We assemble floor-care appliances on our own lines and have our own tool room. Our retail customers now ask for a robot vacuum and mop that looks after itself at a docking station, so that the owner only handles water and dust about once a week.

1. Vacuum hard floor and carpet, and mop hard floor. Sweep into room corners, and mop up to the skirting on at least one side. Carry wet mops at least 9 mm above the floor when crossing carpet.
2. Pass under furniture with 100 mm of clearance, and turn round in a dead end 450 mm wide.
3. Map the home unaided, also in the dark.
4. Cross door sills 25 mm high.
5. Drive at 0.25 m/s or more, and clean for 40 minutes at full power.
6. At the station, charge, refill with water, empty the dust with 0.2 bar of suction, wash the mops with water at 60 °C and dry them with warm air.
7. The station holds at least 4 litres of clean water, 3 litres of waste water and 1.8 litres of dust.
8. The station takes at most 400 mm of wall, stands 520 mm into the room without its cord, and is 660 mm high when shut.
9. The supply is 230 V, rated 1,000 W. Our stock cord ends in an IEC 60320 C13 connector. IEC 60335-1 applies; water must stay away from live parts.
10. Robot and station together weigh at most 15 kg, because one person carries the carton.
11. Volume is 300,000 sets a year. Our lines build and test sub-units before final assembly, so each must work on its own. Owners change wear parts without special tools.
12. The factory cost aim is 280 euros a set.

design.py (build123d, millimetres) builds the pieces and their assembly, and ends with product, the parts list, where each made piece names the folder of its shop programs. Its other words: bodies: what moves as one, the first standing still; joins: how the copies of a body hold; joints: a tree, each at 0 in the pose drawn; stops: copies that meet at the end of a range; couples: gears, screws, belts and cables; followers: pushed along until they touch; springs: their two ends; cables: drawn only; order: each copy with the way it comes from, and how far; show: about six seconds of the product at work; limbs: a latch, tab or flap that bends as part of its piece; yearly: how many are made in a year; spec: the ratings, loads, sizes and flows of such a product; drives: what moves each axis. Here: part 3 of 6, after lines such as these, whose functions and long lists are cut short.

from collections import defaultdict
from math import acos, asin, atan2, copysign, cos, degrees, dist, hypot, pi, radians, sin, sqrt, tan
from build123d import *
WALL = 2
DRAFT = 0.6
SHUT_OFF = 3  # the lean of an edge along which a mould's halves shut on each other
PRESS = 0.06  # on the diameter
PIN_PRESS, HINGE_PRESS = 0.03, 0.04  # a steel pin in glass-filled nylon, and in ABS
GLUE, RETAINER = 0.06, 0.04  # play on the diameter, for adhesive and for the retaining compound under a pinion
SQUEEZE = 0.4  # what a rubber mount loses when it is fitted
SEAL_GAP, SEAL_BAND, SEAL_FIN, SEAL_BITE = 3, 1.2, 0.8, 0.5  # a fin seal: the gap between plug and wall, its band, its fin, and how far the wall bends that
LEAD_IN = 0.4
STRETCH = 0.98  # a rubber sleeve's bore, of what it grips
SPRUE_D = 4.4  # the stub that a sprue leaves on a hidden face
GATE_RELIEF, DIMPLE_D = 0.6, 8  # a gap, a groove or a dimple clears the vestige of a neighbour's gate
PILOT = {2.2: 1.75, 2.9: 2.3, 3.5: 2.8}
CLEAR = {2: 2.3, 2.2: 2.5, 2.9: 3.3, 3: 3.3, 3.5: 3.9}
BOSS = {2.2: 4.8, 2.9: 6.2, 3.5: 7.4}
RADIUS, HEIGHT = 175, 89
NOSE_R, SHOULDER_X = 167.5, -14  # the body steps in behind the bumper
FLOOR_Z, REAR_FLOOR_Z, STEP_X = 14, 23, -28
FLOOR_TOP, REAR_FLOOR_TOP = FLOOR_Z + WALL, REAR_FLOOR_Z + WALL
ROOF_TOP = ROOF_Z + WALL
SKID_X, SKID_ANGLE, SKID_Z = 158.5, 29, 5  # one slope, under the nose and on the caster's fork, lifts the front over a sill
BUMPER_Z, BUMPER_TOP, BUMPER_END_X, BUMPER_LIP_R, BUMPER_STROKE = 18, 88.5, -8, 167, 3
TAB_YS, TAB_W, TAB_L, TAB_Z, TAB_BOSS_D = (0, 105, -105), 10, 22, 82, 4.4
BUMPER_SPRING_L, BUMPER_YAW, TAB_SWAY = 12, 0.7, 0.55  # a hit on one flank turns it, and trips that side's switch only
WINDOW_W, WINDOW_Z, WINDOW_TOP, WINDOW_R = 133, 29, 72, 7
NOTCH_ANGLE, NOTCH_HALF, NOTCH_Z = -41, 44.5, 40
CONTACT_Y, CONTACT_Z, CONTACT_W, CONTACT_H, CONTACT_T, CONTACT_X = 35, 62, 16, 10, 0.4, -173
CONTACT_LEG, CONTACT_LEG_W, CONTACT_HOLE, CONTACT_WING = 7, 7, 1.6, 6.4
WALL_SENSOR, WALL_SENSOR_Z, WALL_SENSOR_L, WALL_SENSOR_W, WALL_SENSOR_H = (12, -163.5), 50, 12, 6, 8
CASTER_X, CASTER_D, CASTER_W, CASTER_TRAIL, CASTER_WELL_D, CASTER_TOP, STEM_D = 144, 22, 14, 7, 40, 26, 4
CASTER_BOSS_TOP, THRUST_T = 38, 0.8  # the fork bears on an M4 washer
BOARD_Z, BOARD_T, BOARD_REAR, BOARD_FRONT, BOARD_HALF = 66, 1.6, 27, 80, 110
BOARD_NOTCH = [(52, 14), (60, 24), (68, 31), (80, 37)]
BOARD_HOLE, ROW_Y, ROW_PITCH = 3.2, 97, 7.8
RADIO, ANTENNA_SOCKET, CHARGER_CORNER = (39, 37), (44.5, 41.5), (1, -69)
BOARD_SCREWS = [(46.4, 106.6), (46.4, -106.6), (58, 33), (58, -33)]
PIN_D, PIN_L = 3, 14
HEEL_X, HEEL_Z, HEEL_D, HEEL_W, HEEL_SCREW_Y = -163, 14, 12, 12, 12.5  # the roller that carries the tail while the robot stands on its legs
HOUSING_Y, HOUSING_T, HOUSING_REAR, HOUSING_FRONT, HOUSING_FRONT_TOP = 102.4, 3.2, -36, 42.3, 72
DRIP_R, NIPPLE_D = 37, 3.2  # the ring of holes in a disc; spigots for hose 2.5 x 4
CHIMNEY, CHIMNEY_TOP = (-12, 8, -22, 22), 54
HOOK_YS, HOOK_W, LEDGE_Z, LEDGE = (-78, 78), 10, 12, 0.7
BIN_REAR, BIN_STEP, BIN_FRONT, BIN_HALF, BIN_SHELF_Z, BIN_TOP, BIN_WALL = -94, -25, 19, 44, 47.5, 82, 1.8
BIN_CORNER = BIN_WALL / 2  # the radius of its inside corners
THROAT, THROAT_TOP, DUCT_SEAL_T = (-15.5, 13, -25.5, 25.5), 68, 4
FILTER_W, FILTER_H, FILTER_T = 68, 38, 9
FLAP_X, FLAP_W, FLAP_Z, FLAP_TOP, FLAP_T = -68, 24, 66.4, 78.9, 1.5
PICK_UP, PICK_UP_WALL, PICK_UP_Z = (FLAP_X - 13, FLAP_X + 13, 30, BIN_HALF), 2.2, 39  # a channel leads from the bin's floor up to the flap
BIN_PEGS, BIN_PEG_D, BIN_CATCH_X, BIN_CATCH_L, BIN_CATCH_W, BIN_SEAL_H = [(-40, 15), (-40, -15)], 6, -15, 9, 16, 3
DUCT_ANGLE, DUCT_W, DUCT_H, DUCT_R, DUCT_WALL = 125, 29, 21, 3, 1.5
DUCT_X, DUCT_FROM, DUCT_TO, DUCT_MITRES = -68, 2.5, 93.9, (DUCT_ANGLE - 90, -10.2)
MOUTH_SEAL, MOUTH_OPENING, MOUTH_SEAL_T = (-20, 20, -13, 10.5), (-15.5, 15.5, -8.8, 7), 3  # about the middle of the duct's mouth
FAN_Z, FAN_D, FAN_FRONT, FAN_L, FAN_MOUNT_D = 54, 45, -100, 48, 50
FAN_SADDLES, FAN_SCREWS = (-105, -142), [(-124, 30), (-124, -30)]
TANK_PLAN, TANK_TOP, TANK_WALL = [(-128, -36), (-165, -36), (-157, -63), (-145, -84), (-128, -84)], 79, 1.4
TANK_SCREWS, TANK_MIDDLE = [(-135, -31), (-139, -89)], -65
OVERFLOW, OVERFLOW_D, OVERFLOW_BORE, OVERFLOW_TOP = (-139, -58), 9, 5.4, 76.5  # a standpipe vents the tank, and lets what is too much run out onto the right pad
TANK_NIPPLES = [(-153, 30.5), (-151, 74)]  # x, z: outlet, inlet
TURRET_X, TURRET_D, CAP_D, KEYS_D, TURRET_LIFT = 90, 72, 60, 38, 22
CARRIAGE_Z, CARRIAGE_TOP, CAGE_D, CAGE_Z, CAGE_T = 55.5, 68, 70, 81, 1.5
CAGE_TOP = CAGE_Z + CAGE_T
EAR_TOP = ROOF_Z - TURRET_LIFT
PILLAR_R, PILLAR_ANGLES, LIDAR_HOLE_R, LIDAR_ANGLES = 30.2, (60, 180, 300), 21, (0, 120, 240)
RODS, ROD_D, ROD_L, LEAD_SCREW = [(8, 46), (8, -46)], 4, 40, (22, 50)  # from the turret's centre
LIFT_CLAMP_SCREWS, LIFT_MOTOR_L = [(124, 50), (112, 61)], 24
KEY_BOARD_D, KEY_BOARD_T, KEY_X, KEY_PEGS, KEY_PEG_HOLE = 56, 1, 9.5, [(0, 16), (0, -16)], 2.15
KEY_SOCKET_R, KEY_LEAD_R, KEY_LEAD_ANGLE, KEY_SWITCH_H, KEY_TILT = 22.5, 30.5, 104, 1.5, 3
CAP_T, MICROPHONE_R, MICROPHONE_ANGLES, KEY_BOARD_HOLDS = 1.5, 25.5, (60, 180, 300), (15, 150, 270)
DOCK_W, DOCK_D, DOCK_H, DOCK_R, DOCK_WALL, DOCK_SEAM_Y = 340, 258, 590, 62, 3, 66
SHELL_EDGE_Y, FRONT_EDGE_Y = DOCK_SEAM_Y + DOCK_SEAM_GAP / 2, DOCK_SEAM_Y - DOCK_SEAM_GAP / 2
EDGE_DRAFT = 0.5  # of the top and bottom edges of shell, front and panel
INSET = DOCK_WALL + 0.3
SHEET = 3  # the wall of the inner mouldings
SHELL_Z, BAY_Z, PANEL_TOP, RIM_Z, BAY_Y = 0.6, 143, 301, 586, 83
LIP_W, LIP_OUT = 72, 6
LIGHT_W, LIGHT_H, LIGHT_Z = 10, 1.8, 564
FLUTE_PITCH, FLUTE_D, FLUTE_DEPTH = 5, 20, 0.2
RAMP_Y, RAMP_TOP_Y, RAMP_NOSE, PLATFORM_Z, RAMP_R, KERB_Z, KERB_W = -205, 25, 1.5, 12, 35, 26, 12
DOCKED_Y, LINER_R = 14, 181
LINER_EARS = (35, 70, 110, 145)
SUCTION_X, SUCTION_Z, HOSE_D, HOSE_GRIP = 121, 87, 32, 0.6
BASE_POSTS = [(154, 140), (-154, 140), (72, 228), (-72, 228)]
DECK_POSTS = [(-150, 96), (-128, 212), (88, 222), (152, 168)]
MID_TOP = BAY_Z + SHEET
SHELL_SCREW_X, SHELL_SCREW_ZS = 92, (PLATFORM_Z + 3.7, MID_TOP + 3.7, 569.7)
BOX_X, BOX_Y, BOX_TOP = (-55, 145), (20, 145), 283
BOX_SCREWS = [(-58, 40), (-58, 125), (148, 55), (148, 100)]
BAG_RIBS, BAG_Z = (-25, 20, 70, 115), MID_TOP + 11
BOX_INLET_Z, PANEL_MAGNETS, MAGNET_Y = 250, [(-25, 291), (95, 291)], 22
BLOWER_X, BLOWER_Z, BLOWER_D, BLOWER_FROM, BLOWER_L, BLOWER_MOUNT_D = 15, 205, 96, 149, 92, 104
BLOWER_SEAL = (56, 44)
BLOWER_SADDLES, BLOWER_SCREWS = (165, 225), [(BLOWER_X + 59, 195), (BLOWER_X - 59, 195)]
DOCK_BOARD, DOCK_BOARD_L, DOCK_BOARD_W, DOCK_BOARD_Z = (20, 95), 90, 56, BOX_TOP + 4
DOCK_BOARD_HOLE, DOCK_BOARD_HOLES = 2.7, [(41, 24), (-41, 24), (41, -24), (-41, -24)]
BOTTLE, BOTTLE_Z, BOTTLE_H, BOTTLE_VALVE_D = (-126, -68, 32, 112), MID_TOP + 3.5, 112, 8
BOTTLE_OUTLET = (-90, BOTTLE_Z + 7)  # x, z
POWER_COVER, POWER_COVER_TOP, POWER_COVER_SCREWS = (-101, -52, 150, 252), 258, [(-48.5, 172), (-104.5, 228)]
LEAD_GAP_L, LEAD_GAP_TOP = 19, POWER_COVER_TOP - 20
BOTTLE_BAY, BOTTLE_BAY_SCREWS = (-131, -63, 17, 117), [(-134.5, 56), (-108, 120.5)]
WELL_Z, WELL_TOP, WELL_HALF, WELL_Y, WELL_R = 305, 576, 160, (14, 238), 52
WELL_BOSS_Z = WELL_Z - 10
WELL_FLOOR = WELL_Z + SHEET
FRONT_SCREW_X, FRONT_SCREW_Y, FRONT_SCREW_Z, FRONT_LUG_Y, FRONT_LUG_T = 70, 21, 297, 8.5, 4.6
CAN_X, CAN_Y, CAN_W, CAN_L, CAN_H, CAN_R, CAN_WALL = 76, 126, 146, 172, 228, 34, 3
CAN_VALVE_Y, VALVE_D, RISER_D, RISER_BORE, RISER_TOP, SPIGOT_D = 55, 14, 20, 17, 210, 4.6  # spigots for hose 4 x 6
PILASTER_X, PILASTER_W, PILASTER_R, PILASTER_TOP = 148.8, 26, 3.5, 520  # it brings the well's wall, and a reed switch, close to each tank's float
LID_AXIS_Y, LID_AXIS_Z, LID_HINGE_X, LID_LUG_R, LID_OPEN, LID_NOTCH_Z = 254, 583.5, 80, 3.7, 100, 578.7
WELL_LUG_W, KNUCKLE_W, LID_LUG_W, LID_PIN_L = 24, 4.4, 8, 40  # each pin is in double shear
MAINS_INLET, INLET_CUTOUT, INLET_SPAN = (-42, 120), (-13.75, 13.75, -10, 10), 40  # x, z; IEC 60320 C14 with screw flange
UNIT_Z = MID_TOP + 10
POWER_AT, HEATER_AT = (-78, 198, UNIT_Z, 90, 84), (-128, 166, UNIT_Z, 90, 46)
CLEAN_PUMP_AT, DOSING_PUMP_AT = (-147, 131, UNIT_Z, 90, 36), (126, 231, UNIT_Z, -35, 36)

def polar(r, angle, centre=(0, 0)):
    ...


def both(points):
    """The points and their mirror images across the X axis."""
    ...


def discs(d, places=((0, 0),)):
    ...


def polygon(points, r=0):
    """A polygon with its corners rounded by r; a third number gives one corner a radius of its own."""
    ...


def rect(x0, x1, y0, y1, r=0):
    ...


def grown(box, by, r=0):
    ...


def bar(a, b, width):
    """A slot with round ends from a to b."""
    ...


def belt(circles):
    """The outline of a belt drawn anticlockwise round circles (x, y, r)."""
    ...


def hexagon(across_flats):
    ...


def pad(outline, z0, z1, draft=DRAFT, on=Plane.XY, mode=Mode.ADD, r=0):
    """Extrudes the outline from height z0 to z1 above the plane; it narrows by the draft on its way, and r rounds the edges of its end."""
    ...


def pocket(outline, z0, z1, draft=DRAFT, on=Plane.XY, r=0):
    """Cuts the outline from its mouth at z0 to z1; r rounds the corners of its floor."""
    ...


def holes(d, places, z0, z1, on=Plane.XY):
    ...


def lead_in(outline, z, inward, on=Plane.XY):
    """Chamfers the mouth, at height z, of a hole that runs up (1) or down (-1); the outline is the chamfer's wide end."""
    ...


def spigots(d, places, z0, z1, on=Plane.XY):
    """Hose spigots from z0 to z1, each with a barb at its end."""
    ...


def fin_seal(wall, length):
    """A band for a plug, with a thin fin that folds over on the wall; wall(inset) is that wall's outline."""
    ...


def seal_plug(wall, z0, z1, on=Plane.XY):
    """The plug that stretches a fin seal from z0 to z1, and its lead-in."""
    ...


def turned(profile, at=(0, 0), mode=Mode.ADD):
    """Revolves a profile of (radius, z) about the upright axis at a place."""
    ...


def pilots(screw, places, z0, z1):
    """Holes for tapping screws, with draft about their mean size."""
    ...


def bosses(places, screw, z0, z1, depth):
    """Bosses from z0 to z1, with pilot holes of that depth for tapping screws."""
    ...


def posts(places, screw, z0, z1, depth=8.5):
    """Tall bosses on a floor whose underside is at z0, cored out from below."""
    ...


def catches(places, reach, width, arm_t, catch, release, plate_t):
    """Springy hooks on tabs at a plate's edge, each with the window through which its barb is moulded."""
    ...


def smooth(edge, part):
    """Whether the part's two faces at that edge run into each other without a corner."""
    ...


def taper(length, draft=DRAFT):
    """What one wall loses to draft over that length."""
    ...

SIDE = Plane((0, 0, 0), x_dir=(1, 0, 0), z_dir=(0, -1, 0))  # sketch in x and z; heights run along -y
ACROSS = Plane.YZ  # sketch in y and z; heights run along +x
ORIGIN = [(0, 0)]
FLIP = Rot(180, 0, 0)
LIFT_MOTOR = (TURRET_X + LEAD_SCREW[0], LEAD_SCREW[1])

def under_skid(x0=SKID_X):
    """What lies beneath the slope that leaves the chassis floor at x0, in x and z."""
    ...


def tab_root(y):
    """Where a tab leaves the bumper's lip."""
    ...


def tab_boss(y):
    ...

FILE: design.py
def bumper_band(outer, inner):
    """The bumper's wall between two radii at its foot, leaning by the draft."""
    lean = taper(BUMPER_TOP - BUMPER_Z)
    return [(inner, BUMPER_Z), (outer, BUMPER_Z), (outer - lean, BUMPER_TOP), (inner - lean, BUMPER_TOP)]


def window_outline(inset=0):
    return rect(-WINDOW_W / 2 + inset, WINDOW_W / 2 - inset, WINDOW_Z + inset, WINDOW_TOP - inset, max(WINDOW_R - inset, 1))


def brush_notch():
    outline = polygon([(-NOTCH_HALF - 4, BUMPER_Z - 1), (NOTCH_HALF + 4, BUMPER_Z - 1), (NOTCH_HALF, NOTCH_Z, 4), (-NOTCH_HALF, NOTCH_Z, 4)])
    with BuildPart() as notch:
        pad(outline, 150, 2 * RADIUS, 0, ACROSS.rotated((0, 0, NOTCH_ANGLE)))
    return notch.part


def make_bumper():
    lean, lip = taper(BUMPER_TOP - BUMPER_Z), BUMPER_TOP - WALL
    with BuildPart() as bumper:
        turned([(RADIUS - 2.2, BUMPER_Z), (RADIUS, BUMPER_Z, 1.2), (RADIUS - lean, BUMPER_TOP, 1.6), (BUMPER_LIP_R, BUMPER_TOP), (BUMPER_LIP_R, lip), (RADIUS - 2.2 - lean, lip, WALL / 4)])
        pad(rect(BUMPER_END_X, 200, -200, 200), BUMPER_Z, BUMPER_TOP, mode=Mode.INTERSECT)
        # three greased, slotted tabs guide and stop it
        for y in TAB_YS:
            root = tab_root(y)
            strip = rect(root - TAB_L, 180, y - TAB_W / 2, y + TAB_W / 2)
            pad(strip & discs(2 * BUMPER_LIP_R + 4), TAB_Z + 0.1, TAB_Z + 2.1, 0)
            pad(strip & (discs(2 * BUMPER_LIP_R + 4) - discs(2 * BUMPER_LIP_R)), lip + 0.3, TAB_Z + 2, 1)
            pad(rect(root - TAB_L, root - TAB_L + 1.8, y - TAB_W / 2, y + TAB_W / 2), TAB_Z + 2, ROOF_TOP + 0.2, 0)
            x = tab_boss(y)[0]
            half = TAB_BOSS_D / 2 + 0.12 + TAB_SWAY * bool(y)
            pocket(rect(x - TAB_BOSS_D / 2 - 0.02, x + BUMPER_STROKE + TAB_BOSS_D / 2 + 0.02, y - half, y + half, TAB_BOSS_D / 2), TAB_Z, TAB_Z + 3, 0)
        for side in (1, -1):
            pocket(polygon([(BUMPER_END_X - 1, side * (BUMPER_LIP_R - 1)), (BUMPER_END_X + 4, side * (BUMPER_LIP_R - 1)), (BUMPER_END_X - 1, side * (BUMPER_LIP_R + 3))]), lip - 1, BUMPER_TOP, 0)
        pocket(Pos(WALL_SENSOR[0] + BUMPER_STROKE / 2, WALL_SENSOR_Z) * rect(-WALL_SENSOR_L / 2 - 1, WALL_SENSOR_L / 2 + 1, 0, WALL_SENSOR_H, 3), RADIUS, NOSE_R, DRAFT, SIDE)
        pocket(window_outline(), RADIUS + 1, 150, DRAFT, ACROSS)
        add(brush_notch(), mode=Mode.SUBTRACT)
    return bumper.part


WINDOW_RECESSES = [  # y0, y1, z0, z1, and the floor's x
    ((33, 61, WINDOW_Z + 5, WINDOW_TOP - 5), 158.1), ((-61, -33, WINDOW_Z + 5, WINDOW_TOP - 5), 158.1), ((-29, 29, WINDOW_Z + 6, WINDOW_TOP - 6), 170.4),
]


def make_sensor_window():
    """A dark bezel flush with the bumper, with a pane for the camera and a recess for each line laser."""
    with BuildPart() as window:
        turned(bumper_band(RADIUS, RADIUS - 2.2))
        pad(window_outline(0.05), RADIUS + 1, 150, DRAFT, ACROSS, Mode.INTERSECT)
        with BuildPart():
            for recess, floor in WINDOW_RECESSES:
                pad(grown(recess, 1.7, 5.7), RADIUS, floor - 1.8, DRAFT, ACROSS)
            pad(discs(2 * RADIUS - 3), BUMPER_Z, BUMPER_TOP, 0, mode=Mode.INTERSECT)
        for recess, floor in WINDOW_RECESSES:
            pocket(grown(recess, 0, 4), RADIUS + 1, floor, DRAFT, ACROSS)
        pocket(bar((-11, 50), (11, 50), 11) + bar((-3, 62), (3, 62), 3.4), floor, floor - 0.6, 0, ACROSS)
    return window.part


def make_charging_contact():
    """A springy channel that is pressed into the rear wall until the wings of its face, z = 0, bear on it"""
    w, t = CONTACT_W / 2, CONTACT_T
    with BuildPart() as contact:
        pad(polygon([(-w, CONTACT_LEG), (-w, 0, 3 * t), (w, 0, 3 * t), (w, CONTACT_LEG), (w - t, CONTACT_LEG), (w - t, t, 2 * t), (t - w, t, 2 * t), (t - w, CONTACT_LEG)]), -CONTACT_LEG_W / 2, CONTACT_LEG_W / 2, 0, SIDE)
        pad(rect(-CONTACT_WING, CONTACT_WING, -CONTACT_H / 2, CONTACT_H / 2), 0, t, 0)
        holes(CONTACT_HOLE, [(0, CONTACT_LEG - 2)], -w, w, ACROSS)
    return contact.part


# ---------------------------------------------------------------- caster

FORK_D, CASTER_CHEEK = CASTER_WELL_D - 2, CASTER_W / 2 + GATE_RELIEF
FORK_NOTCH, FORK_NOTCH_TOP = rect(-FORK_D, -12, -CASTER_CHEEK, CASTER_CHEEK), FLOOR_Z + 5
STEM_HEAD_Z = CASTER_TOP - WALL - 0.6
STEM_GROOVE, STEM_TOP, STEM_HEAD_D, STEM_HEAD_T = CASTER_BOSS_TOP + 0.1, CASTER_BOSS_TOP + 2.5, 6.8, 1.2
CLIP_D, CLIP_W = 3.2, 0.65  # DIN 6799 groove


def make_caster_fork():
    cheek, roof = CASTER_CHEEK, CASTER_TOP - WALL
    with BuildPart() as fork:
        pad(discs(FORK_D), FLOOR_Z, CASTER_TOP)
        pocket(discs(FORK_D - 3), FLOOR_Z, roof, r=WALL / 2)
        pocket(FORK_NOTCH, FLOOR_Z, FORK_NOTCH_TOP, SHUT_OFF)
        with BuildPart() as cheeks:
            pad(discs(3 * FORK_D), roof, roof + 1, 0)
            pad(Sketch([rect(-CASTER_TRAIL - 4.5, FORK_D, *sorted((side * cheek, side * (cheek + 2.6))), 1) for side in (1, -1)]), roof, SKID_Z)
            fillet(cheeks.edges(Select.LAST).group_by(Axis.Z)[-1], WALL / 2)
            pad(discs(FORK_D - 1), roof + 1, SKID_Z, mode=Mode.INTERSECT)
        pocket(under_skid(SKID_X - CASTER_X), -FORK_D, FORK_D, 0, SIDE)
        pad(discs(8), roof, STEM_HEAD_Z, 0)
        holes(STEM_D - PIN_PRESS, ORIGIN, STEM_HEAD_Z, CASTER_TOP)
        holes(PIN_D - PIN_PRESS, [(-CASTER_TRAIL, CASTER_D / 2)], -cheek - 4, cheek + 4, SIDE)
    return fork.part


def make_caster_wheel():
    r, half = CASTER_D / 2, CASTER_W / 2
    with BuildPart() as wheel:
        turned([(0, -half), (r - 1.4, -half, 1), (r + 0.15, 0, 8), (r - 1.4, half, 1), (0, half)])
        for way in (1, -1):
            pocket(discs(CASTER_D - 7) - discs(7), way * half, way * 1)
        holes(PIN_D + 0.15, ORIGIN, -half, half)
    return wheel.part


def make_heel_fork():
    cheek, under = HEEL_W / 2 + GATE_RELIEF, REAR_FLOOR_Z - WALL
    with BuildPart() as fork:
        pad(rect(-5.5, 5.5, -HEEL_SCREW_Y - 3.5, HEEL_SCREW_Y + 3.5, 2), REAR_FLOOR_Z, under, 0)
        for side in (1, -1):
            pad(rect(-4.5, 4.5, *sorted((side * cheek, side * (cheek + 2.8))), 1), under, HEEL_Z - 3.6)
        holes(CLEAR[2.2], both([(0, HEEL_SCREW_Y)]), under, REAR_FLOOR_Z)
        holes(PIN_D - PIN_PRESS, [(0, HEEL_Z)], -HEEL_W, HEEL_W, SIDE)
    return fork.part


def make_heel_roller():
    r, half = HEEL_D / 2, HEEL_W / 2
    with BuildPart() as roller:
        turned([(0, -half), (r - 0.4, -half, 1), (r, 0), (r - 0.4, half, 1), (0, half)])
        for way in (1, -1):
            pocket(discs(HEEL_D - 3.4) - discs(PIN_D + 2.8), way * half, way * 1.5)
        holes(PIN_D + 0.15, ORIGIN, -half, half)
    return roller.part


def make_caster_stem():
    r, head_r, bottom = STEM_D / 2, STEM_HEAD_D / 2, STEM_HEAD_Z - STEM_HEAD_T
    with BuildPart() as stem:
        turned([(0, bottom), (head_r, bottom), (head_r, STEM_HEAD_Z), (r, STEM_HEAD_Z), (r, STEM_TOP - 0.3), (r - 0.3, STEM_TOP), (0, STEM_TOP)])
        pocket(discs(STEM_HEAD_D) - discs(CLIP_D), STEM_GROOVE, STEM_GROOVE + CLIP_W, 0)
    return stem.part


# ---------------------------------------------------------------- bin, fan and water

BIN_LEAN, BIN_PLAN = taper(BIN_TOP - REAR_FLOOR_TOP), (BIN_REAR, BIN_FRONT, -BIN_HALF, BIN_HALF)


def bin_wall(inset):
    return grown(BIN_PLAN, -BIN_WALL - inset, max(2.2 - inset, 0.8))


def bin_body(inset):
    """The bin's outside or, one wall in, its room: deep behind, and stepped up over the roller deck. The wall keeps its thickness round every corner."""
    x, z = BIN_STEP - inset, BIN_SHELF_Z + inset
    step = [(x - taper(z - REAR_FLOOR_Z), REAR_FLOOR_Z), (50, REAR_FLOOR_Z), (50, z), (x, z, BIN_CORNER + inset)]
    with BuildPart() as body:
        pad(grown(BIN_PLAN, -inset, 4 - inset), BIN_TOP, REAR_FLOOR_TOP + inset)
        pocket(polygon(step), -60, 60, 0, SIDE)
        below = body.edges().filter_by(lambda edge: edge.bounding_box().max.Z < z + 0.1)
        fillet(below.filter_by(lambda edge: not smooth(edge, body.part)), BIN_CORNER + BIN_WALL - inset)
    return body.part


def make_dust_bin():
    """Two pegs stand in the chassis and hold it against the seals of fan and duct. Two ribs close the sides of the lid's pick-up channel."""
    ribs = [rect(*sorted((x + way * (PICK_UP_WALL - 0.3), x + way * (PICK_UP_WALL + 1.9))), BIN_HALF - 7, BIN_HALF - 1) for x, way in zip(PICK_UP, (-1, 1))]
    with BuildPart() as dust_bin:
        add(bin_body(0))
        pad(rect(BIN_CATCH_X - BIN_CATCH_W / 2 - 1, BIN_CATCH_X + BIN_CATCH_W / 2 + 1, -BIN_HALF - LEDGE, BIN_HALF + LEDGE), BIN_TOP, BIN_TOP - BIN_CATCH_L)
        pad(discs(BIN_PEG_D, BIN_PEGS), REAR_FLOOR_TOP, REAR_FLOOR_Z + 0.2, 5)
        add(bin_body(BIN_WALL), mode=Mode.SUBTRACT)
        lead_in(bin_wall(-LEAD_IN), BIN_TOP, -1)
        pad(Sketch(ribs), REAR_FLOOR_TOP + BIN_WALL, BIN_TOP - BIN_SEAL_H - 2)
        fillet(dust_bin.edges(Select.NEW), BIN_CORNER - 0.1)
        pad(grown(THROAT, 1.6, 7), BIN_SHELF_Z + BIN_WALL, THROAT_TOP)
        fillet(dust_bin.edges(Select.LAST).group_by(Axis.Z)[0], BIN_CORNER)
        pocket(grown(THROAT, 0, 5.5), BIN_SHELF_Z, THROAT_TOP)
        pocket(rect(-FILTER_W / 2, FILTER_W / 2, FAN_Z - FILTER_H / 2, FAN_Z + FILTER_H / 2, 3), BIN_REAR - 1, BIN_REAR + 3, 0, ACROSS)
        pocket(rect(FLAP_X - FLAP_W / 2, FLAP_X + FLAP_W / 2, FLAP_Z, FLAP_TOP, 2), -BIN_HALF - 1, 3 - BIN_HALF, 0, SIDE)
    return dust_bin.part


BIN_HOOKS = [Pos(BIN_CATCH_X, side * (BIN_HALF + LEDGE + 0.1), BIN_TOP) * Rot(0, 0, side * 90) * FLIP for side in (1, -1)]
BIN_HOOK = (BIN_CATCH_L, BIN_CATCH_W, 1.3, 0.7, 0, WALL)

FINGER_WELLS, FINGER_WELL_Z = [(-62, -42, -16, 16), (-36, -22, -16, 16)], BIN_TOP - 9


def make_bin_lid():
    """With two finger wells, a plug for its seal, the pick-up channel, and two square catches that a fingernail lifts off."""
    with BuildPart() as lid:
        pad(grown(BIN_PLAN, 0, 4), BIN_TOP, BIN_TOP + WALL, 0)
        seal_plug(bin_wall, BIN_TOP, BIN_TOP - BIN_SEAL_H)
        pocket(grown(BIN_PLAN, -BIN_WALL - SEAL_GAP - 1.4, 1.2), BIN_TOP - BIN_SEAL_H - 2, BIN_TOP, r=BIN_CORNER)
        pad((grown(PICK_UP, PICK_UP_WALL, 4) - grown(PICK_UP, 0, 1.8)) & bin_wall(SEAL_GAP + 0.1), BIN_TOP, PICK_UP_Z)
        catches(BIN_HOOKS, *BIN_HOOK)
        for place in BIN_HOOKS:  # a lug at each end of a ledge keeps the lid from sliding
            pad(Sketch([rect(-LEDGE, 1.2, *sorted((way * (BIN_CATCH_W / 2 + 1.1), way * (BIN_CATCH_W / 2 + 3)))) for way in (1, -1)]), 0, 6, DRAFT, Plane(place))
        for well in FINGER_WELLS:
            pad(grown(well, BIN_WALL, 6), BIN_TOP, FINGER_WELL_Z, r=BIN_CORNER + BIN_WALL)
            fillet(lid.edges(Select.LAST).group_by(Axis.Z)[-1], BIN_CORNER)
            pocket(grown(well, 0, 6 - BIN_WALL), BIN_TOP + WALL, FINGER_WELL_Z + BIN_WALL, r=BIN_CORNER)
    return lid.part


def make_bin_seal():
    return fin_seal(bin_wall, BIN_SEAL_H)


def make_emptying_flap():
    """The robot's fan sucks it shut; the dock's swings it open into the duct, about the strip at its rear end."""
    with BuildPart() as flap:
        pad(rect(-FLAP_W / 2 - 1.5, FLAP_W / 2 + 4.5, -1.5, FLAP_TOP - FLAP_Z + 1.5, 2), 0, FLAP_T, 0)
    return flap.part


def make_mouth_seal():
    """Foam on the duct's mouth, which bears on the bin round the flap."""
    with BuildPart() as seal:
        pad(grown(MOUTH_SEAL, 0, 4) - grown(MOUTH_OPENING, 0, 2), 0, MOUTH_SEAL_T, 0)
    return seal.part


def make_duct_seal():
    """A foam wiper between the bin's throat and the deck's chimney; it bears lightly, so that the deck still floats."""
    with BuildPart() as seal:
        pad(grown(THROAT, 0, 5.5) - grown(CHIMNEY, -0.1, 4), 0, DUCT_SEAL_T, 0)
    return seal.part


def make_emptying_duct():
    """A profile from the bin's flap to the rear wall, mitred at both ends; z runs along it."""
    outline = lambda inset: rect(-DUCT_W / 2 + inset, DUCT_W / 2 - inset, -DUCT_H / 2 + inset, DUCT_H / 2 - inset, DUCT_R - inset)
    with BuildPart() as duct:
        pad(outline(0) - outline(DUCT_WALL), -DUCT_W, DUCT_TO + DUCT_W, 0)
        for z, mitre, keep in ((DUCT_FROM, DUCT_MITRES[0], Keep.TOP), (DUCT_TO, DUCT_MITRES[1], Keep.BOTTOM)):
            split(bisect_by=Plane((0, 0, z), z_dir=(-tan(radians(mitre)), 0, 1)), keep=keep)
    return duct.part


def make_fan_seal():
    """The fan's front mount, with a lip that bears round the filter; z runs forward from the fan's face."""
    reach = BIN_REAR + BIN_LEAN / 2 - FAN_FRONT + 0.7
    with BuildPart() as seal:
        pad(discs(FAN_MOUNT_D), -9, WALL, 0)
        pad(rect(-FILTER_W / 2 - 3.5, FILTER_W / 2 + 3.5, -FILTER_H / 2 - 6.5, FILTER_H / 2 + 6.5, 5), 0, reach, 0)
        pocket(rect(-FILTER_W / 2 - 1.5, FILTER_W / 2 + 1.5, -FILTER_H / 2 - 4.5, FILTER_H / 2 + 4.5, 3), reach, WALL, 0)
        holes(FAN_D * STRETCH, ORIGIN, -9, 0)
        holes(28, ORIGIN, 0, WALL)
    return seal.part


def make_fan_mount():
    with BuildPart() as ring:
        pad(discs(FAN_MOUNT_D) - discs(FAN_D * STRETCH), 0, 8, 0)
    return ring.part


def saddle_cover(d, length, screw_y, screw):
    """A half shell along x that two screws draw down on a motor's rubber mounts."""
    with BuildPart() as cover:
        pad(discs(d + 2 * 2.2) & rect(-d, d, 0, d), -length / 2 - 1, length / 2 + 1, 0, ACROSS)
        pad(rect(-length / 2, length / 2, -d, d), 0, d, mode=Mode.INTERSECT)
        pad(rect(-5.5, 5.5, -screw_y - 5, screw_y + 5, 3), 0, WALL, 0)
        holes(d, ORIGIN, -length, length, ACROSS)
        holes(CLEAR[screw], both([(0, screw_y)]), 0, WALL)
    return cover.part


def make_fan_cover():
    return saddle_cover(FAN_MOUNT_D - SQUEEZE, 44, FAN_SCREWS[0][1], 2.9)


def make_muffler():
    with BuildPart() as foam:
        pad(rect(-24, 24, -15, 15, 3), 0, 10, 0)
    return foam.part


def tank_outline(inset):
    with BuildSketch() as sketch:
        add(polygon(TANK_PLAN, 4))
        if inset:
            offset(amount=-inset)
    return sketch.sketch


def make_water_tank():
    wall_y = -TANK_PLAN[0][1]
    with BuildPart() as tank:
        pad(tank_outline(0), TANK_TOP, REAR_FLOOR_TOP)
        pad(Sketch([bar((x, y), (x, y + copysign(4, TANK_MIDDLE - y)), 7.4) for x, y in TANK_SCREWS]), TANK_TOP, TANK_TOP - WALL, 0)
        holes(CLEAR[2.9], TANK_SCREWS, TANK_TOP, TANK_TOP - WALL)
        pad(discs(NIPPLE_D + 0.1, TANK_NIPPLES), wall_y + 1, wall_y - 6, on=SIDE)
        pocket(tank_outline(TANK_WALL), TANK_TOP, REAR_FLOOR_TOP + TANK_WALL)
        holes(1.6, TANK_NIPPLES, wall_y + 3, wall_y - 6, SIDE)
        for end in (REAR_FLOOR_Z, OVERFLOW_TOP):
            pad(discs(OVERFLOW_D, [OVERFLOW]), REAR_FLOOR_TOP + 0.5, end)
        pocket(discs(OVERFLOW_BORE, [OVERFLOW]), REAR_FLOOR_Z, OVERFLOW_TOP)
    return tank.part


def make_tank_top():
    with BuildPart() as top:
        pad(tank_outline(0), TANK_TOP, TANK_TOP + TANK_WALL, 0)
        pad(tank_outline(TANK_WALL + 0.05) - tank_outline(TANK_WALL + 1.2), TANK_TOP, TANK_TOP - 2, 0)
    return top.part


# ---------------------------------------------------------------- lidar turret, about its own centre

PILLARS = [polar(PILLAR_R, a) for a in PILLAR_ANGLES]
LIDAR_SCREWS = [polar(LIDAR_HOLE_R, a) for a in LIDAR_ANGLES]
CARRIAGE_FLOOR = CARRIAGE_Z + WALL


def make_turret_carriage():
    """A cup for the lidar, with ears for its two guide rods and the lift nut"""
    with BuildPart() as carriage:
        pad(discs(CAGE_D), CARRIAGE_Z, CARRIAGE_TOP)
        pad(Sketch() + [bar((x * 0.6, y * 0.6), (x, y), 9) for x, y in RODS] + bar(RODS[0], LEAD_SCREW, 9), CARRIAGE_Z, CARRIAGE_FLOOR + 1, 2)
        pad(discs(8, RODS) + discs(11.6, [LEAD_SCREW]), CARRIAGE_Z, EAR_TOP, 1)
        pocket(discs(CAGE_D - 3.6), CARRIAGE_TOP, CARRIAGE_FLOOR, r=0.9)
        for mouth in (CARRIAGE_Z, EAR_TOP):
            pocket(discs(ROD_D - 0.04, RODS), mouth, (CARRIAGE_Z + EAR_TOP) / 2)
        pocket(Pos(*LEAD_SCREW) * hexagon(7 - PRESS), CARRIAGE_Z, CARRIAGE_Z + 3.2, 0)  # ISO 4032 M4
        holes(4.6, [LEAD_SCREW], CARRIAGE_Z, EAR_TOP)
        holes(CLEAR[2.2], PILLARS, CARRIAGE_Z, CARRIAGE_FLOOR)
        holes(CLEAR[2], LIDAR_SCREWS, CARRIAGE_Z, CARRIAGE_FLOOR)
        pocket(Rot(0, 0, KEY_LEAD_ANGLE) * rect(31, 40, -4, 3), CARRIAGE_TOP, CARRIAGE_FLOOR)
    return carriage.part


def make_turret_cage():
    """A roof on three thin pillars, between which the lidar looks out."""
    with BuildPart() as cage:
        pad(discs(CAGE_D), CAGE_Z, CAGE_TOP, 0)
        pad(discs(5.2, PILLARS), CAGE_Z, CARRIAGE_FLOOR)
        pilots(2.2, PILLARS, CARRIAGE_FLOOR, CARRIAGE_FLOOR + 8)
        pocket(discs(2.4, PILLARS), CAGE_TOP, CARRIAGE_FLOOR + 9.5)
        pad(discs(KEY_PEG_HOLE - 0.15, KEY_PEGS), CAGE_TOP, CAGE_TOP + KEY_BOARD_T + 1, 0)
        pad(discs(TURRET_D - 5) - discs(TURRET_D - 6.8), CAGE_TOP, CAGE_TOP + 1)  # the tongue that locates the light ring
        holes(4, [polar(KEY_LEAD_R, KEY_LEAD_ANGLE)], CAGE_Z, CAGE_TOP)
    return cage.part


def make_light_ring():
    with BuildPart() as ring:
        turned([(CAP_D / 2 + 0.05, HEIGHT), (TURRET_D / 2 - 0.1, HEIGHT, 0.8), (TURRET_D / 2, CAGE_TOP), (TURRET_D / 2 - 2.4, CAGE_TOP), (TURRET_D / 2 - 2.5, HEIGHT - 2.8), (CAP_D / 2 - 1.6, HEIGHT - 2.8), (CAP_D / 2 - 1.6, HEIGHT - CAP_T), (CAP_D / 2 + 0.05, HEIGHT - CAP_T)])
    return ring.part


def make_turret_cap():
    with BuildPart() as cap:
        pad(discs(CAP_D) - discs(KEYS_D), HEIGHT - CAP_T, HEIGHT, 0)
        pad(discs(1.4, [polar(MICROPHONE_R, a) for a in KEY_BOARD_HOLDS]), HEIGHT - CAP_T, CAGE_TOP + KEY_BOARD_T)  # they hold the key board down
        holes(1.3, [polar(MICROPHONE_R, a) for a in MICROPHONE_ANGLES], HEIGHT - CAP_T, HEIGHT)
    return cap.part


def make_key():
    """Half of the key disc, on a thin tongue that is welded under the cap; its stem stands over a switch."""
    under = HEIGHT - CAP_T
    with BuildPart() as key:
        pad(discs(KEYS_D - 0.5) & rect(0.2, KEYS_D, -KEYS_D, KEYS_D), under, HEIGHT, 0)
        pad(rect(KEYS_D / 2 - 3, KEYS_D / 2 + 5, -4, 4, 1), under, under - 1.1, 0)
        pad(discs(2.4, [(KEY_X, 0)]), under, CAGE_TOP + KEY_BOARD_T + KEY_SWITCH_H + 0.3, 0)
        pocket(discs(8, [(KEY_X, 0)]) - discs(3, [(KEY_X, 0)]), HEIGHT, HEIGHT - 0.3, 0)
    return key.part


def make_lift_clamp():
    """Holds the turret's gear motor down in its socket"""
    with BuildPart() as clamp:
        pad(belt([(*LIFT_MOTOR, 6), (*LIFT_CLAMP_SCREWS[0], 3.6), (*LIFT_CLAMP_SCREWS[1], 3.6)]), 0, WALL, 0)
        holes(5, [LIFT_MOTOR], 0, WALL)
        holes(CLEAR[2.9], LIFT_CLAMP_SCREWS, 0, WALL)
    return clamp.part


# ---------------------------------------------------------------- circuit boards

BOARD_SIDE = [*BOARD_NOTCH, (BOARD_FRONT, BOARD_HALF), (HOUSING_FRONT + 0.3, BOARD_HALF), (HOUSING_FRONT + 0.3, HOUSING_Y - 0.2), (BOARD_REAR, HOUSING_Y - 0.2)]
CHARGER_TAB = [(BOARD_REAR, CHARGER_CORNER[1]), CHARGER_CORNER, (CHARGER_CORNER[0], -BOARD_SIDE[-1][1])]
BOARD_OUTLINE = CHARGER_TAB + [(x, -y) for x, y in BOARD_SIDE[-2::-1]] + BOARD_SIDE


def bare_board(outline, hole_d, places, thickness):
    with BuildPart() as board:
        pad(outline, 0, thickness, 0)
        holes(hole_d, places, 0, thickness)
    return board.part


def make_main_board():
    return bare_board(polygon(BOARD_OUTLINE), BOARD_HOLE, BOARD_SCREWS, BOARD_T)


def make_key_board():
    return bare_board(discs(KEY_BOARD_D), KEY_PEG_HOLE, KEY_PEGS, KEY_BOARD_T)


def make_dock_board():
    return bare_board(rect(-DOCK_BOARD_L / 2, DOCK_BOARD_L / 2, -DOCK_BOARD_W / 2, DOCK_BOARD_W / 2), DOCK_BOARD_HOLE, DOCK_BOARD_HOLES, BOARD_T)


# ---------------------------------------------------------------- the dock

def tower_plan(inset=0):
    """Widest at the seam, so that shell and front both draw off it."""
    half, r = DOCK_W / 2 - inset, DOCK_R - inset
    front, rear = half - taper(DOCK_SEAM_Y - inset), half - taper(DOCK_D - inset - DOCK_SEAM_Y)
    return polygon([(-front, inset, r), (front, inset, r), (half, DOCK_SEAM_Y), (rear, DOCK_D - inset, r), (-rear, DOCK_D - inset, r), (-half, DOCK_SEAM_Y)])


def skin(z0, z1, seam, end):
    """The part of the tower's wall between two heights, from a seam to the front or the back."""
    pad(tower_plan() - tower_plan(DOCK_WALL), z0 - 1, z1 + 1, 0)
    pad(rect(-DOCK_W, DOCK_W, z0, z1), -seam, -end, EDGE_DRAFT, SIDE, Mode.INTERSECT)


SHELL_SCREWS = [(side * SHELL_SCREW_X, z) for z in SHELL_SCREW_ZS for side in (1, -1)]
INLET_SCREWS = [(MAINS_INLET[0] + way * INLET_SPAN / 2, MAINS_INLET[1]) for way in (1, -1)]
REAR_FACE = DOCK_D - DOCK_WALL


def make_dock_shell():
    """Sides and back in one."""
    vents = Sketch([bar((BLOWER_X + x, BLOWER_Z - 36), (BLOWER_X + x, BLOWER_Z + 36), 4) for x in range(-40, 41, 8)] + [bar((x, 40), (x, 90), 4) for x in range(-32, 33, 8)])
    with BuildPart() as shell:
        skin(SHELL_Z, RIM_Z, SHELL_EDGE_Y, DOCK_D + 1)
        pocket(rect(-DOCK_W, DOCK_W, -10, BAY_Z), -DOCK_SEAM_Y, -BAY_Y, SHUT_OFF, SIDE)
        pocket(rect(-DOCK_W / 2 + 27, DOCK_W / 2 - 27, LID_NOTCH_Z - 0.1, DOCK_H + 10), -DOCK_D, 22 - DOCK_D, DRAFT, SIDE)  # room for the lid to open
        pocket(vents, -DOCK_D, -REAR_FACE, 0, SIDE)
        pocket(Pos(*MAINS_INLET) * grown(INLET_CUTOUT, 0, 2), -DOCK_D, -REAR_FACE, 0, SIDE)
        pad(discs(BOSS[2.9], INLET_SCREWS), -REAR_FACE, 5 - REAR_FACE, DRAFT, SIDE)
        holes(PILOT[2.9], INLET_SCREWS, -DOCK_D, 5 - REAR_FACE, SIDE)
        holes(CLEAR[3.5], SHELL_SCREWS, -DOCK_D, -REAR_FACE, SIDE)
    return shell.part


FRONT_TABS = [(side * FRONT_SCREW_X, FRONT_SCREW_Z) for side in (1, -1)]
FRONT_LUGS = [(side * FRONT_SCREW_X, FRONT_LUG_Y) for side in (1, -1)]
FLANGE_Z = WELL_TOP - SHEET


def flutes():
    """Shallow upright flutes across the front and round both corners."""
    flute = discs(FLUTE_D, [(0, FLUTE_DEPTH - FLUTE_D / 2)]) & rect(-0.45 * FLUTE_PITCH, 0.45 * FLUTE_PITCH, -1, 1)
    flat = DOCK_W / 2 - taper(DOCK_SEAM_Y - DOCK_R) - DOCK_R
    runs = [(k + 0.5) * FLUTE_PITCH for k in range(int((flat + pi / 2 * DOCK_R) / FLUTE_PITCH))]
    return Sketch([Pos(side * min(run, flat), DOCK_R) * Rot(0, 0, side * degrees(max(run - flat, 0) / DOCK_R)) * Pos(0, -DOCK_R) * flute for run in runs for side in (1, -1)])


def make_dock_front():
    """Two tabs behind the panel and two lugs under the well's flange hold it."""
    with BuildPart() as front:
        skin(PANEL_TOP, RIM_Z - 0.2, FRONT_EDGE_Y, -1)
        pocket(flutes(), PANEL_TOP - 1, RIM_Z + 1, 0)
        for x, z in FRONT_TABS:
            pad(rect(x - 7, x + 7, PANEL_TOP + 0.5, PANEL_TOP + 3.2), -2, -FRONT_SCREW_Y, DRAFT, SIDE)
            pad(rect(x - 6, x + 6, z - 5, PANEL_TOP + 2, 1), 2.4 - FRONT_SCREW_Y, -FRONT_SCREW_Y, 0, SIDE)
            pad(rect(x - 5, x + 5, FLANGE_Z - FRONT_LUG_T, FLANGE_Z), -2, -FRONT_LUG_Y - 3.3, DRAFT, SIDE)
        holes(CLEAR[2.9], FRONT_TABS, 3 - FRONT_SCREW_Y, -FRONT_SCREW_Y, SIDE)
        holes(PILOT[2.2], FRONT_LUGS, FLANGE_Z, FLANGE_Z - FRONT_LUG_T)
        pocket(Pos(0, LIGHT_Z) * grown((-LIGHT_W / 2, LIGHT_W / 2, -LIGHT_H / 2, LIGHT_H / 2), GLUE, 0.8), 0, -DOCK_WALL, 0, SIDE)
    return front.part


DOOR_Y = BOX_Y[0] - 3


def make_dock_panel():
    """It hides the dust bag and the detergent, and hangs on two magnets."""
    with BuildPart() as panel:
        skin(BAY_Z, PANEL_TOP - 0.3, FRONT_EDGE_Y, -1)
        pad(tower_plan(-0.5) - tower_plan(1) & rect(-DOCK_W, DOCK_W, -5, FRONT_EDGE_Y), PANEL_TOP - 3.2, PANEL_TOP - 1.2, 0)
        pad(discs(14, PANEL_MAGNETS), -DOCK_WALL, -MAGNET_Y, DRAFT, SIDE)
        pocket(discs(8.6, PANEL_MAGNETS), -MAGNET_Y, -DOCK_WALL, DRAFT, SIDE)
        holes(10 + GLUE, PANEL_MAGNETS, -MAGNET_Y, 3 - MAGNET_Y, SIDE)  # magnet 10 x 3
    return panel.part


LID_UNDER = DOCK_H - 2.6


def hinge_lug(x, width, foot_z, behind):
    """A lug round the lid's axis that stands on, or hangs from, a face at foot_z; its foot reaches so far behind the axis."""
    r = LID_LUG_R
    outline = discs(2 * r, [(LID_AXIS_Y, LID_AXIS_Z)]) + polygon([(LID_AXIS_Y - r, LID_AXIS_Z), (LID_AXIS_Y + r, LID_AXIS_Z), (LID_AXIS_Y + behind, foot_z), (LID_AXIS_Y - r - 10, foot_z)])
    pad(outline, x - width / 2, x + width / 2, 0, ACROSS)


def make_dock_lid():
    with BuildPart() as lid:
        pad(tower_plan(), RIM_Z, DOCK_H, 1)
        chamfer(lid.edges().group_by(Axis.Z)[-1], 0.8)
        pocket(tower_plan(2.6), RIM_Z, LID_UNDER, 0)
        pad(polygon([(-LIP_W / 2, -0.2), (-LIP_W / 2 + 4, -LIP_OUT, 3), (LIP_W / 2 - 4, -LIP_OUT, 3), (LIP_W / 2, -0.2)]), RIM_Z - 2.4, RIM_Z + 0.4, 0)
        pad(rect(-LIP_W / 2 + 1, LIP_W / 2 - 1, -1, 1), RIM_Z, RIM_Z + 0.4, 0)
        pad(Sketch([rect(x - 0.8, x + 0.8, 30, 225) for x in (-100, 0, 100)]), LID_UNDER, LID_UNDER - 3, 0)
        for side in (1, -1):
            pocket(Pos(side * LID_HINGE_X, LID_AXIS_Y) * rect(-WELL_LUG_W / 2 - 0.3, WELL_LUG_W / 2 + 0.3, -5, 5), RIM_Z, LID_UNDER, 0)
            for way in (1, -1):
                hinge_lug(side * LID_HINGE_X + way * ((WELL_LUG_W + LID_LUG_W) / 2 + 0.3), LID_LUG_W, LID_UNDER + 0.5, LID_LUG_R + 0.1)
        holes(PIN_D + 0.15, [(LID_AXIS_Y, LID_AXIS_Z)], -LID_HINGE_X - LID_PIN_L, LID_HINGE_X + LID_PIN_L, ACROSS)
    return lid.part


def rear_bosses(z, floor_z, edge_z=None):
    """Two bosses on a floor for the screws that come through the shell's back; a land runs from each to the floor's lower edge."""
    for side in (1, -1):
        x, r = side * SHELL_SCREW_X, BOSS[3.5] / 2
        pad(discs(2 * r, [(x, z)]) + polygon([(x - r, z), (x + r, z), (x + r + 0.1, floor_z), (x - r - 0.1, floor_z)]), -REAR_FACE, 12 - REAR_FACE, 0, SIDE)
        if edge_z is not None:
            pad(rect(x - r - 0.3, x + r + 0.3, REAR_FACE - WALL, REAR_FACE), edge_z, floor_z)
        holes(PILOT[3.5], [(x, z)], -REAR_FACE, 11 - REAR_FACE, SIDE)


def hollow_posts(places, z0, z1):
    """Columns that are open below; a screw goes up through each top."""
    pad(discs(22, places), z0, z1)
    pocket(discs(22 - 2 * SHEET, places), z0, z1 - SHEET, r=SHEET / 2)
    holes(CLEAR[3.5], places, z1 - SHEET, z1)


CAN_PLACES = [(side * CAN_X, CAN_Y) for side in (1, -1)]
VALVE_SEATS = [(x, y + CAN_VALVE_Y) for x, y in CAN_PLACES]


def pilasters(inset):
    return Sketch([rect(*sorted((side * (PILASTER_X + inset), side * DOCK_W)), CAN_Y - PILASTER_W / 2 + inset, CAN_Y + PILASTER_W / 2 - inset, PILASTER_R) for side in (1, -1)])


def well_room():
    with BuildPart() as room:
        pad(grown((-WELL_HALF, WELL_HALF, *WELL_Y), -SHEET, WELL_R - SHEET), WELL_TOP, WELL_FLOOR)
        pocket(pilasters(0), WELL_Z, PILASTER_TOP)
        below = room.edges().filter_by(lambda edge: edge.center().Z < PILASTER_TOP - 1)
        fillet(below.filter_by(lambda edge: not smooth(edge, room.part)), SHEET / 2)
    return room.part


def make_tank_well():
    """The tub in which both tanks stand; its flange carries the lid's hinges"""
    box = (-WELL_HALF, WELL_HALF, *WELL_Y)
    with BuildPart() as well:
        pad(tower_plan(INSET), FLANGE_Z, WELL_TOP, 0)
        pad(grown(box, 0, WELL_R), FLANGE_Z, WELL_Z)
        fillet(well.edges(Select.LAST).group_by(Axis.Z)[-1], SHEET / 2)
        rear_bosses(SHELL_SCREW_ZS[2], FLANGE_Z + 0.5)
        add(well_room(), mode=Mode.SUBTRACT)
        pocket(pilasters(SHEET), WELL_Z, PILASTER_TOP - SHEET)
        pad(rect(-1.1, 1.1, 30, 222), WELL_FLOOR, WELL_FLOOR + 20)
        bosses(DECK_POSTS, 3.5, WELL_Z, WELL_BOSS_Z, 11)
        pad(discs(VALVE_D + 5, VALVE_SEATS), WELL_Z, WELL_Z - 7)
        spigots(SPIGOT_D, VALVE_SEATS, WELL_Z - 7, WELL_Z - 15)
        pad(discs(SPRUE_D, [(0, 140)]), WELL_Z, WELL_Z - 15)
        holes(DIMPLE_D, CAN_PLACES, WELL_FLOOR, WELL_FLOOR - GATE_RELIEF)
        pocket(discs(VALVE_D + 0.4, VALVE_SEATS), WELL_FLOOR, WELL_Z - 4.6)
        pad(discs(VALVE_D / 2 - 0.1, VALVE_SEATS), WELL_Z - 4.6, WELL_Z + 2)  # hollow spikes that open the tanks' valves
        holes(4, VALVE_SEATS, WELL_Z + 2, WELL_Z - 5.5)
        holes(2.8, VALVE_SEATS, WELL_Z, WELL_Z - 15)
        for x, z in FRONT_TABS:
            pad(discs(BOSS[2.9], [(x, z)]) + polygon([(x - 1.2, z), (x + 1.2, z), (x + 1.3, WELL_Z + 1), (x - 1.3, WELL_Z + 1)]), -FRONT_SCREW_Y - 9, -FRONT_SCREW_Y, DRAFT, SIDE)
            holes(PILOT[2.9], [(x, z)], -FRONT_SCREW_Y, -FRONT_SCREW_Y - 9, SIDE)
            for way in (-1, 0, 1):
                hinge_lug(copysign(LID_HINGE_X, x) + way * (WELL_LUG_W - KNUCKLE_W) / 2, KNUCKLE_W, WELL_TOP - 0.5, 0.6)
        pocket(rect(-DOCK_W, DOCK_W, REAR_FACE - 0.3, DOCK_D + 5), WELL_TOP - 1, LID_NOTCH_Z + 0.4, 0)
        holes(CLEAR[2.2], FRONT_LUGS, FLANGE_Z, WELL_TOP)
        holes(5, FRONT_LUGS, WELL_TOP, WELL_TOP - 1)
        holes(PIN_D - HINGE_PRESS, [(LID_AXIS_Y, LID_AXIS_Z)], -LID_HINGE_X - LID_PIN_L, LID_HINGE_X + LID_PIN_L, ACROSS)
    return well.part


def feet_of(unit):
    x, y, _, turn, span = unit
    return [polar(way * span / 2, turn, (x, y)) for way in (1, -1)]


DECK_UNITS = (POWER_AT, HEATER_AT, CLEAN_PUMP_AT, DOSING_PUMP_AT)
LINER_SCREWS = [polar(LINER_R + 10, a, (0, DOCKED_Y)) for a in LINER_EARS]
HOSE_Y, DECK_DRAIN, DECK_HOLES, MAINS_HOLE = 196, (-152, 186), [(-112.5, 193), (54, 241)], (-62, 243)  # all but the drain and the suction hose's hole have collars; the mains leads have a hole to themselves
BASE_POST_Z = BAY_Z
LINER_GATE = (0, DOCKED_Y + LINER_R + SHEET / 2 + taper(BAY_Z - PLATFORM_Z))  # on its top edge


def make_dock_deck():
    """The bay's ceiling, which carries the bag box, the suction motor, the pumps and the tank well"""
    with BuildPart() as deck:
        pad(tower_plan(INSET), BAY_Z, MID_TOP + 3, 0.6)
        pocket(tower_plan(INSET + 2.2), MID_TOP + 3, MID_TOP, 0, r=WALL / 2)
        rear_bosses(SHELL_SCREW_ZS[1], MID_TOP - 0.5, BAY_Z)
        hollow_posts(DECK_POSTS, BAY_Z, WELL_BOSS_Z)
        posts(BLOWER_SCREWS, 3.5, BAY_Z, BLOWER_Z, 11)
        for y in BLOWER_SADDLES:
            pad(rect(BLOWER_X - BLOWER_MOUNT_D / 2 - 4, BLOWER_X + BLOWER_MOUNT_D / 2 + 4, y - 1.4, y + 1.4), MID_TOP, BLOWER_Z)
            fillet(deck.edges(Select.LAST).group_by(Axis.Z)[0], SHEET / 3)
            holes(BLOWER_MOUNT_D - 2 * SQUEEZE, [(BLOWER_X, BLOWER_Z)], -y - 2, -y + 2, SIDE)
        pad(Sketch([rect(x - 0.9, x + 0.9, BOX_Y[0] + 8, BOX_Y[1] - 8) for x in BAG_RIBS]), MID_TOP, BAG_Z)
        fillet(deck.edges(Select.LAST).group_by(Axis.Z)[0], SHEET / 3)
        bosses([p for unit in DECK_UNITS for p in feet_of(unit)], 2.9, MID_TOP, UNIT_Z, 10)
        pad(discs(BOSS[3.5] + 0.2, BASE_POSTS + LINER_SCREWS), MID_TOP, MID_TOP + 9)
        holes(PILOT[3.5], BASE_POSTS + LINER_SCREWS, BAY_Z, MID_TOP + 9)
        holes(CLEAR[3.5], BOX_SCREWS + BOTTLE_BAY_SCREWS + POWER_COVER_SCREWS, BAY_Z, MID_TOP)
        pad(Sketch([rect(x - 0.9, x + 0.9, BOTTLE[2], BOTTLE[3] - 4) for x in (BOTTLE[0] + 12, BOTTLE[1] - 12)]), MID_TOP, BOTTLE_Z, 0)
        holes(HOSE_D + 2, [(SUCTION_X, HOSE_Y)], BAY_Z, MID_TOP)
        holes(DIMPLE_D, [LINER_GATE], BAY_Z, BAY_Z + GATE_RELIEF)
        pad(discs(20, DECK_HOLES) + discs(16, [MAINS_HOLE]), MID_TOP, MID_TOP + 8)
        pocket(discs(16, [*DECK_HOLES, DECK_DRAIN]) + discs(12, [MAINS_HOLE]), BAY_Z, MID_TOP + 8)
    return deck.part


POWER_COVER_REAR = POWER_COVER[3] + taper(LEAD_GAP_TOP - MID_TOP, SHUT_OFF) - 1  # its rear edge leans, from here on the deck


def lead_gap():
    """Under the rear of the power cover"""
    x0, x1, _, y1 = POWER_COVER
    with BuildPart() as gap:
        pad(rect(x0 - 10, x1 + 10, y1 - LEAD_GAP_L, DOCK_D + 20), MID_TOP, LEAD_GAP_TOP, SHUT_OFF)
    return gap.part


def make_power_cover():
    """A hood that keeps water from above off the power module; the shell closes its rear, where the leads leave"""
    x0, x1, y0, y1 = POWER_COVER
    with BuildPart() as cover:
        pad(polygon([(x0, y0, 5), (x1, y0, 5), (x1, y1), (x0, y1)]), MID_TOP, POWER_COVER_TOP)
        pad(discs(BOSS[3.5] + 0.6, POWER_COVER_SCREWS), MID_TOP, MID_TOP + 12)
        pocket(grown((x0, x1, y0, DOCK_D + 10), -WALL, 3), MID_TOP, POWER_COVER_TOP - WALL, r=WALL / 2)
        add(lead_gap(), mode=Mode.SUBTRACT)
        pad(rect(-DOCK_W, DOCK_W, 0, POWER_COVER_REAR), MID_TOP, POWER_COVER_TOP, SHUT_OFF, mode=Mode.INTERSECT)
        holes(PILOT[3.5], POWER_COVER_SCREWS, MID_TOP, MID_TOP + 12)
    return cover.part


DOCK_BOARD_SCREWS = [(DOCK_BOARD[0] + x, DOCK_BOARD[1] + y) for x, y in DOCK_BOARD_HOLES]
BOX_REAR = BOX_Y[1] - taper(BOX_TOP - MID_TOP)
DOOR_OPENING, DOOR_FACE, DOOR_SEAL_L, BAG_GAP = (BOX_X[0] + 12, BOX_X[1] - 9, MID_TOP + 9, BOX_TOP - 9), BOX_Y[0] - 0.6, 4, 6


def door_wall(inset):
    return grown(DOOR_OPENING, -inset, max(5.6 - inset, 1))


def make_bag_box():
    """A hood on the deck, open to the front; the motor sucks on its back, and the panel hangs on its two lugs"""
    box = (*BOX_X, *BOX_Y)
    with BuildPart() as hood:
        pad(grown(box, 0, 6), MID_TOP, BOX_TOP)
        pad(discs(BOSS[3.5] + 0.6, BOX_SCREWS), MID_TOP, MID_TOP + 12)
        pad(discs(HOSE_D - 4 + HOSE_GRIP + 2 * taper(10), [(SUCTION_X, BOX_INLET_Z)]), 3 - BOX_Y[1], -BOX_Y[1] - 12, DRAFT, SIDE)
        pad(discs(52, [(BLOWER_X, BLOWER_Z)]), 3 - BOX_Y[1], 2 - BLOWER_FROM, DRAFT, SIDE)
        pad(grown(DOOR_OPENING, 2.4, 8), -BOX_Y[0] - 3, -DOOR_FACE, 1, SIDE)
        pocket(grown(box, -SHEET, 3.4), MID_TOP, BOX_TOP - SHEET, r=SHEET / 2)
        # two ribs keep the bag off the motor's inlet
        pad(Sketch([rect(BLOWER_X + x - 1.5, BLOWER_X + x + 1.5, BOX_REAR - SHEET - BAG_GAP, BOX_REAR - 0.3) for x in (-32, 32)]), BOX_TOP - 1, BLOWER_Z - 5, 0.5)
        holes(PILOT[3.5], BOX_SCREWS, MID_TOP, MID_TOP + 12)
        bosses(DOCK_BOARD_SCREWS, 2.2, BOX_TOP, DOCK_BOARD_Z, 5.4)
        pad(Sketch([rect(x - 7, x + 7, MAGNET_Y, MAGNET_Y + 4.6) for x, _ in PANEL_MAGNETS]), BOX_TOP, PANEL_MAGNETS[0][1] + 7, 0)
        holes(10 + GLUE, PANEL_MAGNETS, -MAGNET_Y, -MAGNET_Y - 3, SIDE)  # magnet 10 x 3
        pad(discs(SPRUE_D, [(45, 50)]), BOX_TOP, PANEL_MAGNETS[0][1] + 7)
        pocket(discs(HOSE_D - 7.4, [(SUCTION_X, BOX_INLET_Z)]) + discs(47, [(BLOWER_X, BLOWER_Z)]), -BOX_Y[1] - 13, 6 - BOX_Y[1], DRAFT, SIDE)
        pocket(door_wall(0), -DOOR_FACE, -BOX_Y[0] - 6, DRAFT, SIDE)
        lead_in(door_wall(-LEAD_IN), -DOOR_FACE, -1, SIDE)
    return hood.part


def make_bag_door():
    """A ribbed plug with a knob; its seal holds it in the box, and suction draws it onto its flange"""
    x0, x1, z0, z1 = DOOR_OPENING
    face, knob = -DOOR_FACE, [((x0 + x1) / 2, (z0 + z1) / 2)]
    rim, rib, corner = SEAL_GAP + 1.8, 0.9, 1.2
    ribs = range(x0 + 34, x1 - 20, 37)
    bays = [rect(a + rib, b - rib, z0 + rim, z1 - rim, 1.5) for a, b in zip((x0 + rim - rib, *ribs), (*ribs, x1 - rim + rib))]
    with BuildPart() as door:
        pad(grown(DOOR_OPENING, 4, 9), face, -DOOR_Y, 0, SIDE)
        seal_plug(door_wall, face, face - DOOR_SEAL_L, SIDE)
        pocket(Sketch(bays), face - DOOR_SEAL_L - 1.5, face, DRAFT, SIDE, corner)
        pad(discs(26, knob), -DOOR_Y, 11 - DOOR_Y, DRAFT, SIDE, r=3 * corner)
        fillet(door.edges(Select.LAST).filter_by(GeomType.CIRCLE).group_by(Axis.Y)[-1], corner)
        pocket(discs(21.4, knob), face, 8.6 - DOOR_Y, DRAFT, SIDE, corner)
    return door.part


def make_door_seal():
    return fin_seal(door_wall, DOOR_SEAL_L)


def make_blower_mount():
    """Its flange lies against the end of the cover"""
    with BuildPart() as ring:
        pad(discs(BLOWER_MOUNT_D), 0, -12, 0)
        pad(discs(BLOWER_MOUNT_D + 5), 0, WALL, 0)
        holes(BLOWER_D * STRETCH, ORIGIN, WALL, -12)
    return ring.part


def make_blower_seal():
    with BuildPart() as seal:
        pad(discs(BLOWER_SEAL[0]) - discs(BLOWER_SEAL[1]), 0, 3, 0)
    return seal.part


def make_blower_cover():
    return saddle_cover(BLOWER_MOUNT_D - 2 * SQUEEZE, 72, BLOWER_SCREWS[0][0] - BLOWER_X, 3.5)


def make_detergent_bottle():
    """A closed cartridge with a grip; it slides in on two rails, and a spike opens the valve in its back"""
    x, top = (BOTTLE[0] + BOTTLE[1]) / 2, BOTTLE_Z + BOTTLE_H
    with BuildPart() as bottle:
        pad(grown(BOTTLE, 0, 10), top, BOTTLE_Z)
        pad(rect(x - 1.3, x + 1.3, BOTTLE[2] - 13, BOTTLE[2] + 1.5), top, top - 45)
        pocket(grown(BOTTLE, -1.8, 8.2), top, BOTTLE_Z + 1.8)
        holes(BOTTLE_VALVE_D - PRESS, [BOTTLE_OUTLET], -BOTTLE[3], 4 - BOTTLE[3], SIDE)
    return bottle.part

def make_bottle_bay():
    """A hood, open to the front, that keeps a hand behind the panel away from the heater and the mains leads"""
    x0, x1, y0, y1 = BOTTLE_BAY
    with BuildPart() as bay:
        pad(polygon([(x0, y0), (x1, y0), (x1, y1, 5), (x0, y1, 5)]), MID_TOP, BOX_TOP)
        pad(discs(BOSS[3.5] + 0.6, BOTTLE_BAY_SCREWS), MID_TOP, MID_TOP + 12)
        pocket(grown((x0, x1, 0, y1), -WALL, 3), MID_TOP, BOX_TOP - WALL, r=WALL / 2)
        pad(rect(-DOCK_W, DOCK_W, y0, DOCK_D), MID_TOP, BOX_TOP, SHUT_OFF, mode=Mode.INTERSECT)
        holes(PILOT[3.5], BOTTLE_BAY_SCREWS, MID_TOP, MID_TOP + 12)
        holes(BOTTLE_VALVE_D + GLUE, [BOTTLE_OUTLET], -y1, 3 - y1, SIDE)
    return bay.part


def make_bottle_cap():
    """It is welded on after filling"""
    top = BOTTLE_Z + BOTTLE_H
    with BuildPart() as cap:
        pad(grown(BOTTLE, 0.6, 10.6), top, top + 1.8, 0)
        pad(grown(BOTTLE, -1.85, 8.15) - grown(BOTTLE, -3.4, 6.6), top, top - 3)
    return cap.part


def can_plan(inset=0):
    return rect(-CAN_W / 2 + inset, CAN_W / 2 - inset, -CAN_L / 2 + inset, CAN_L / 2 - inset, CAN_R - inset)


def can_wall(inset):
    return can_plan(CAN_WALL + inset)
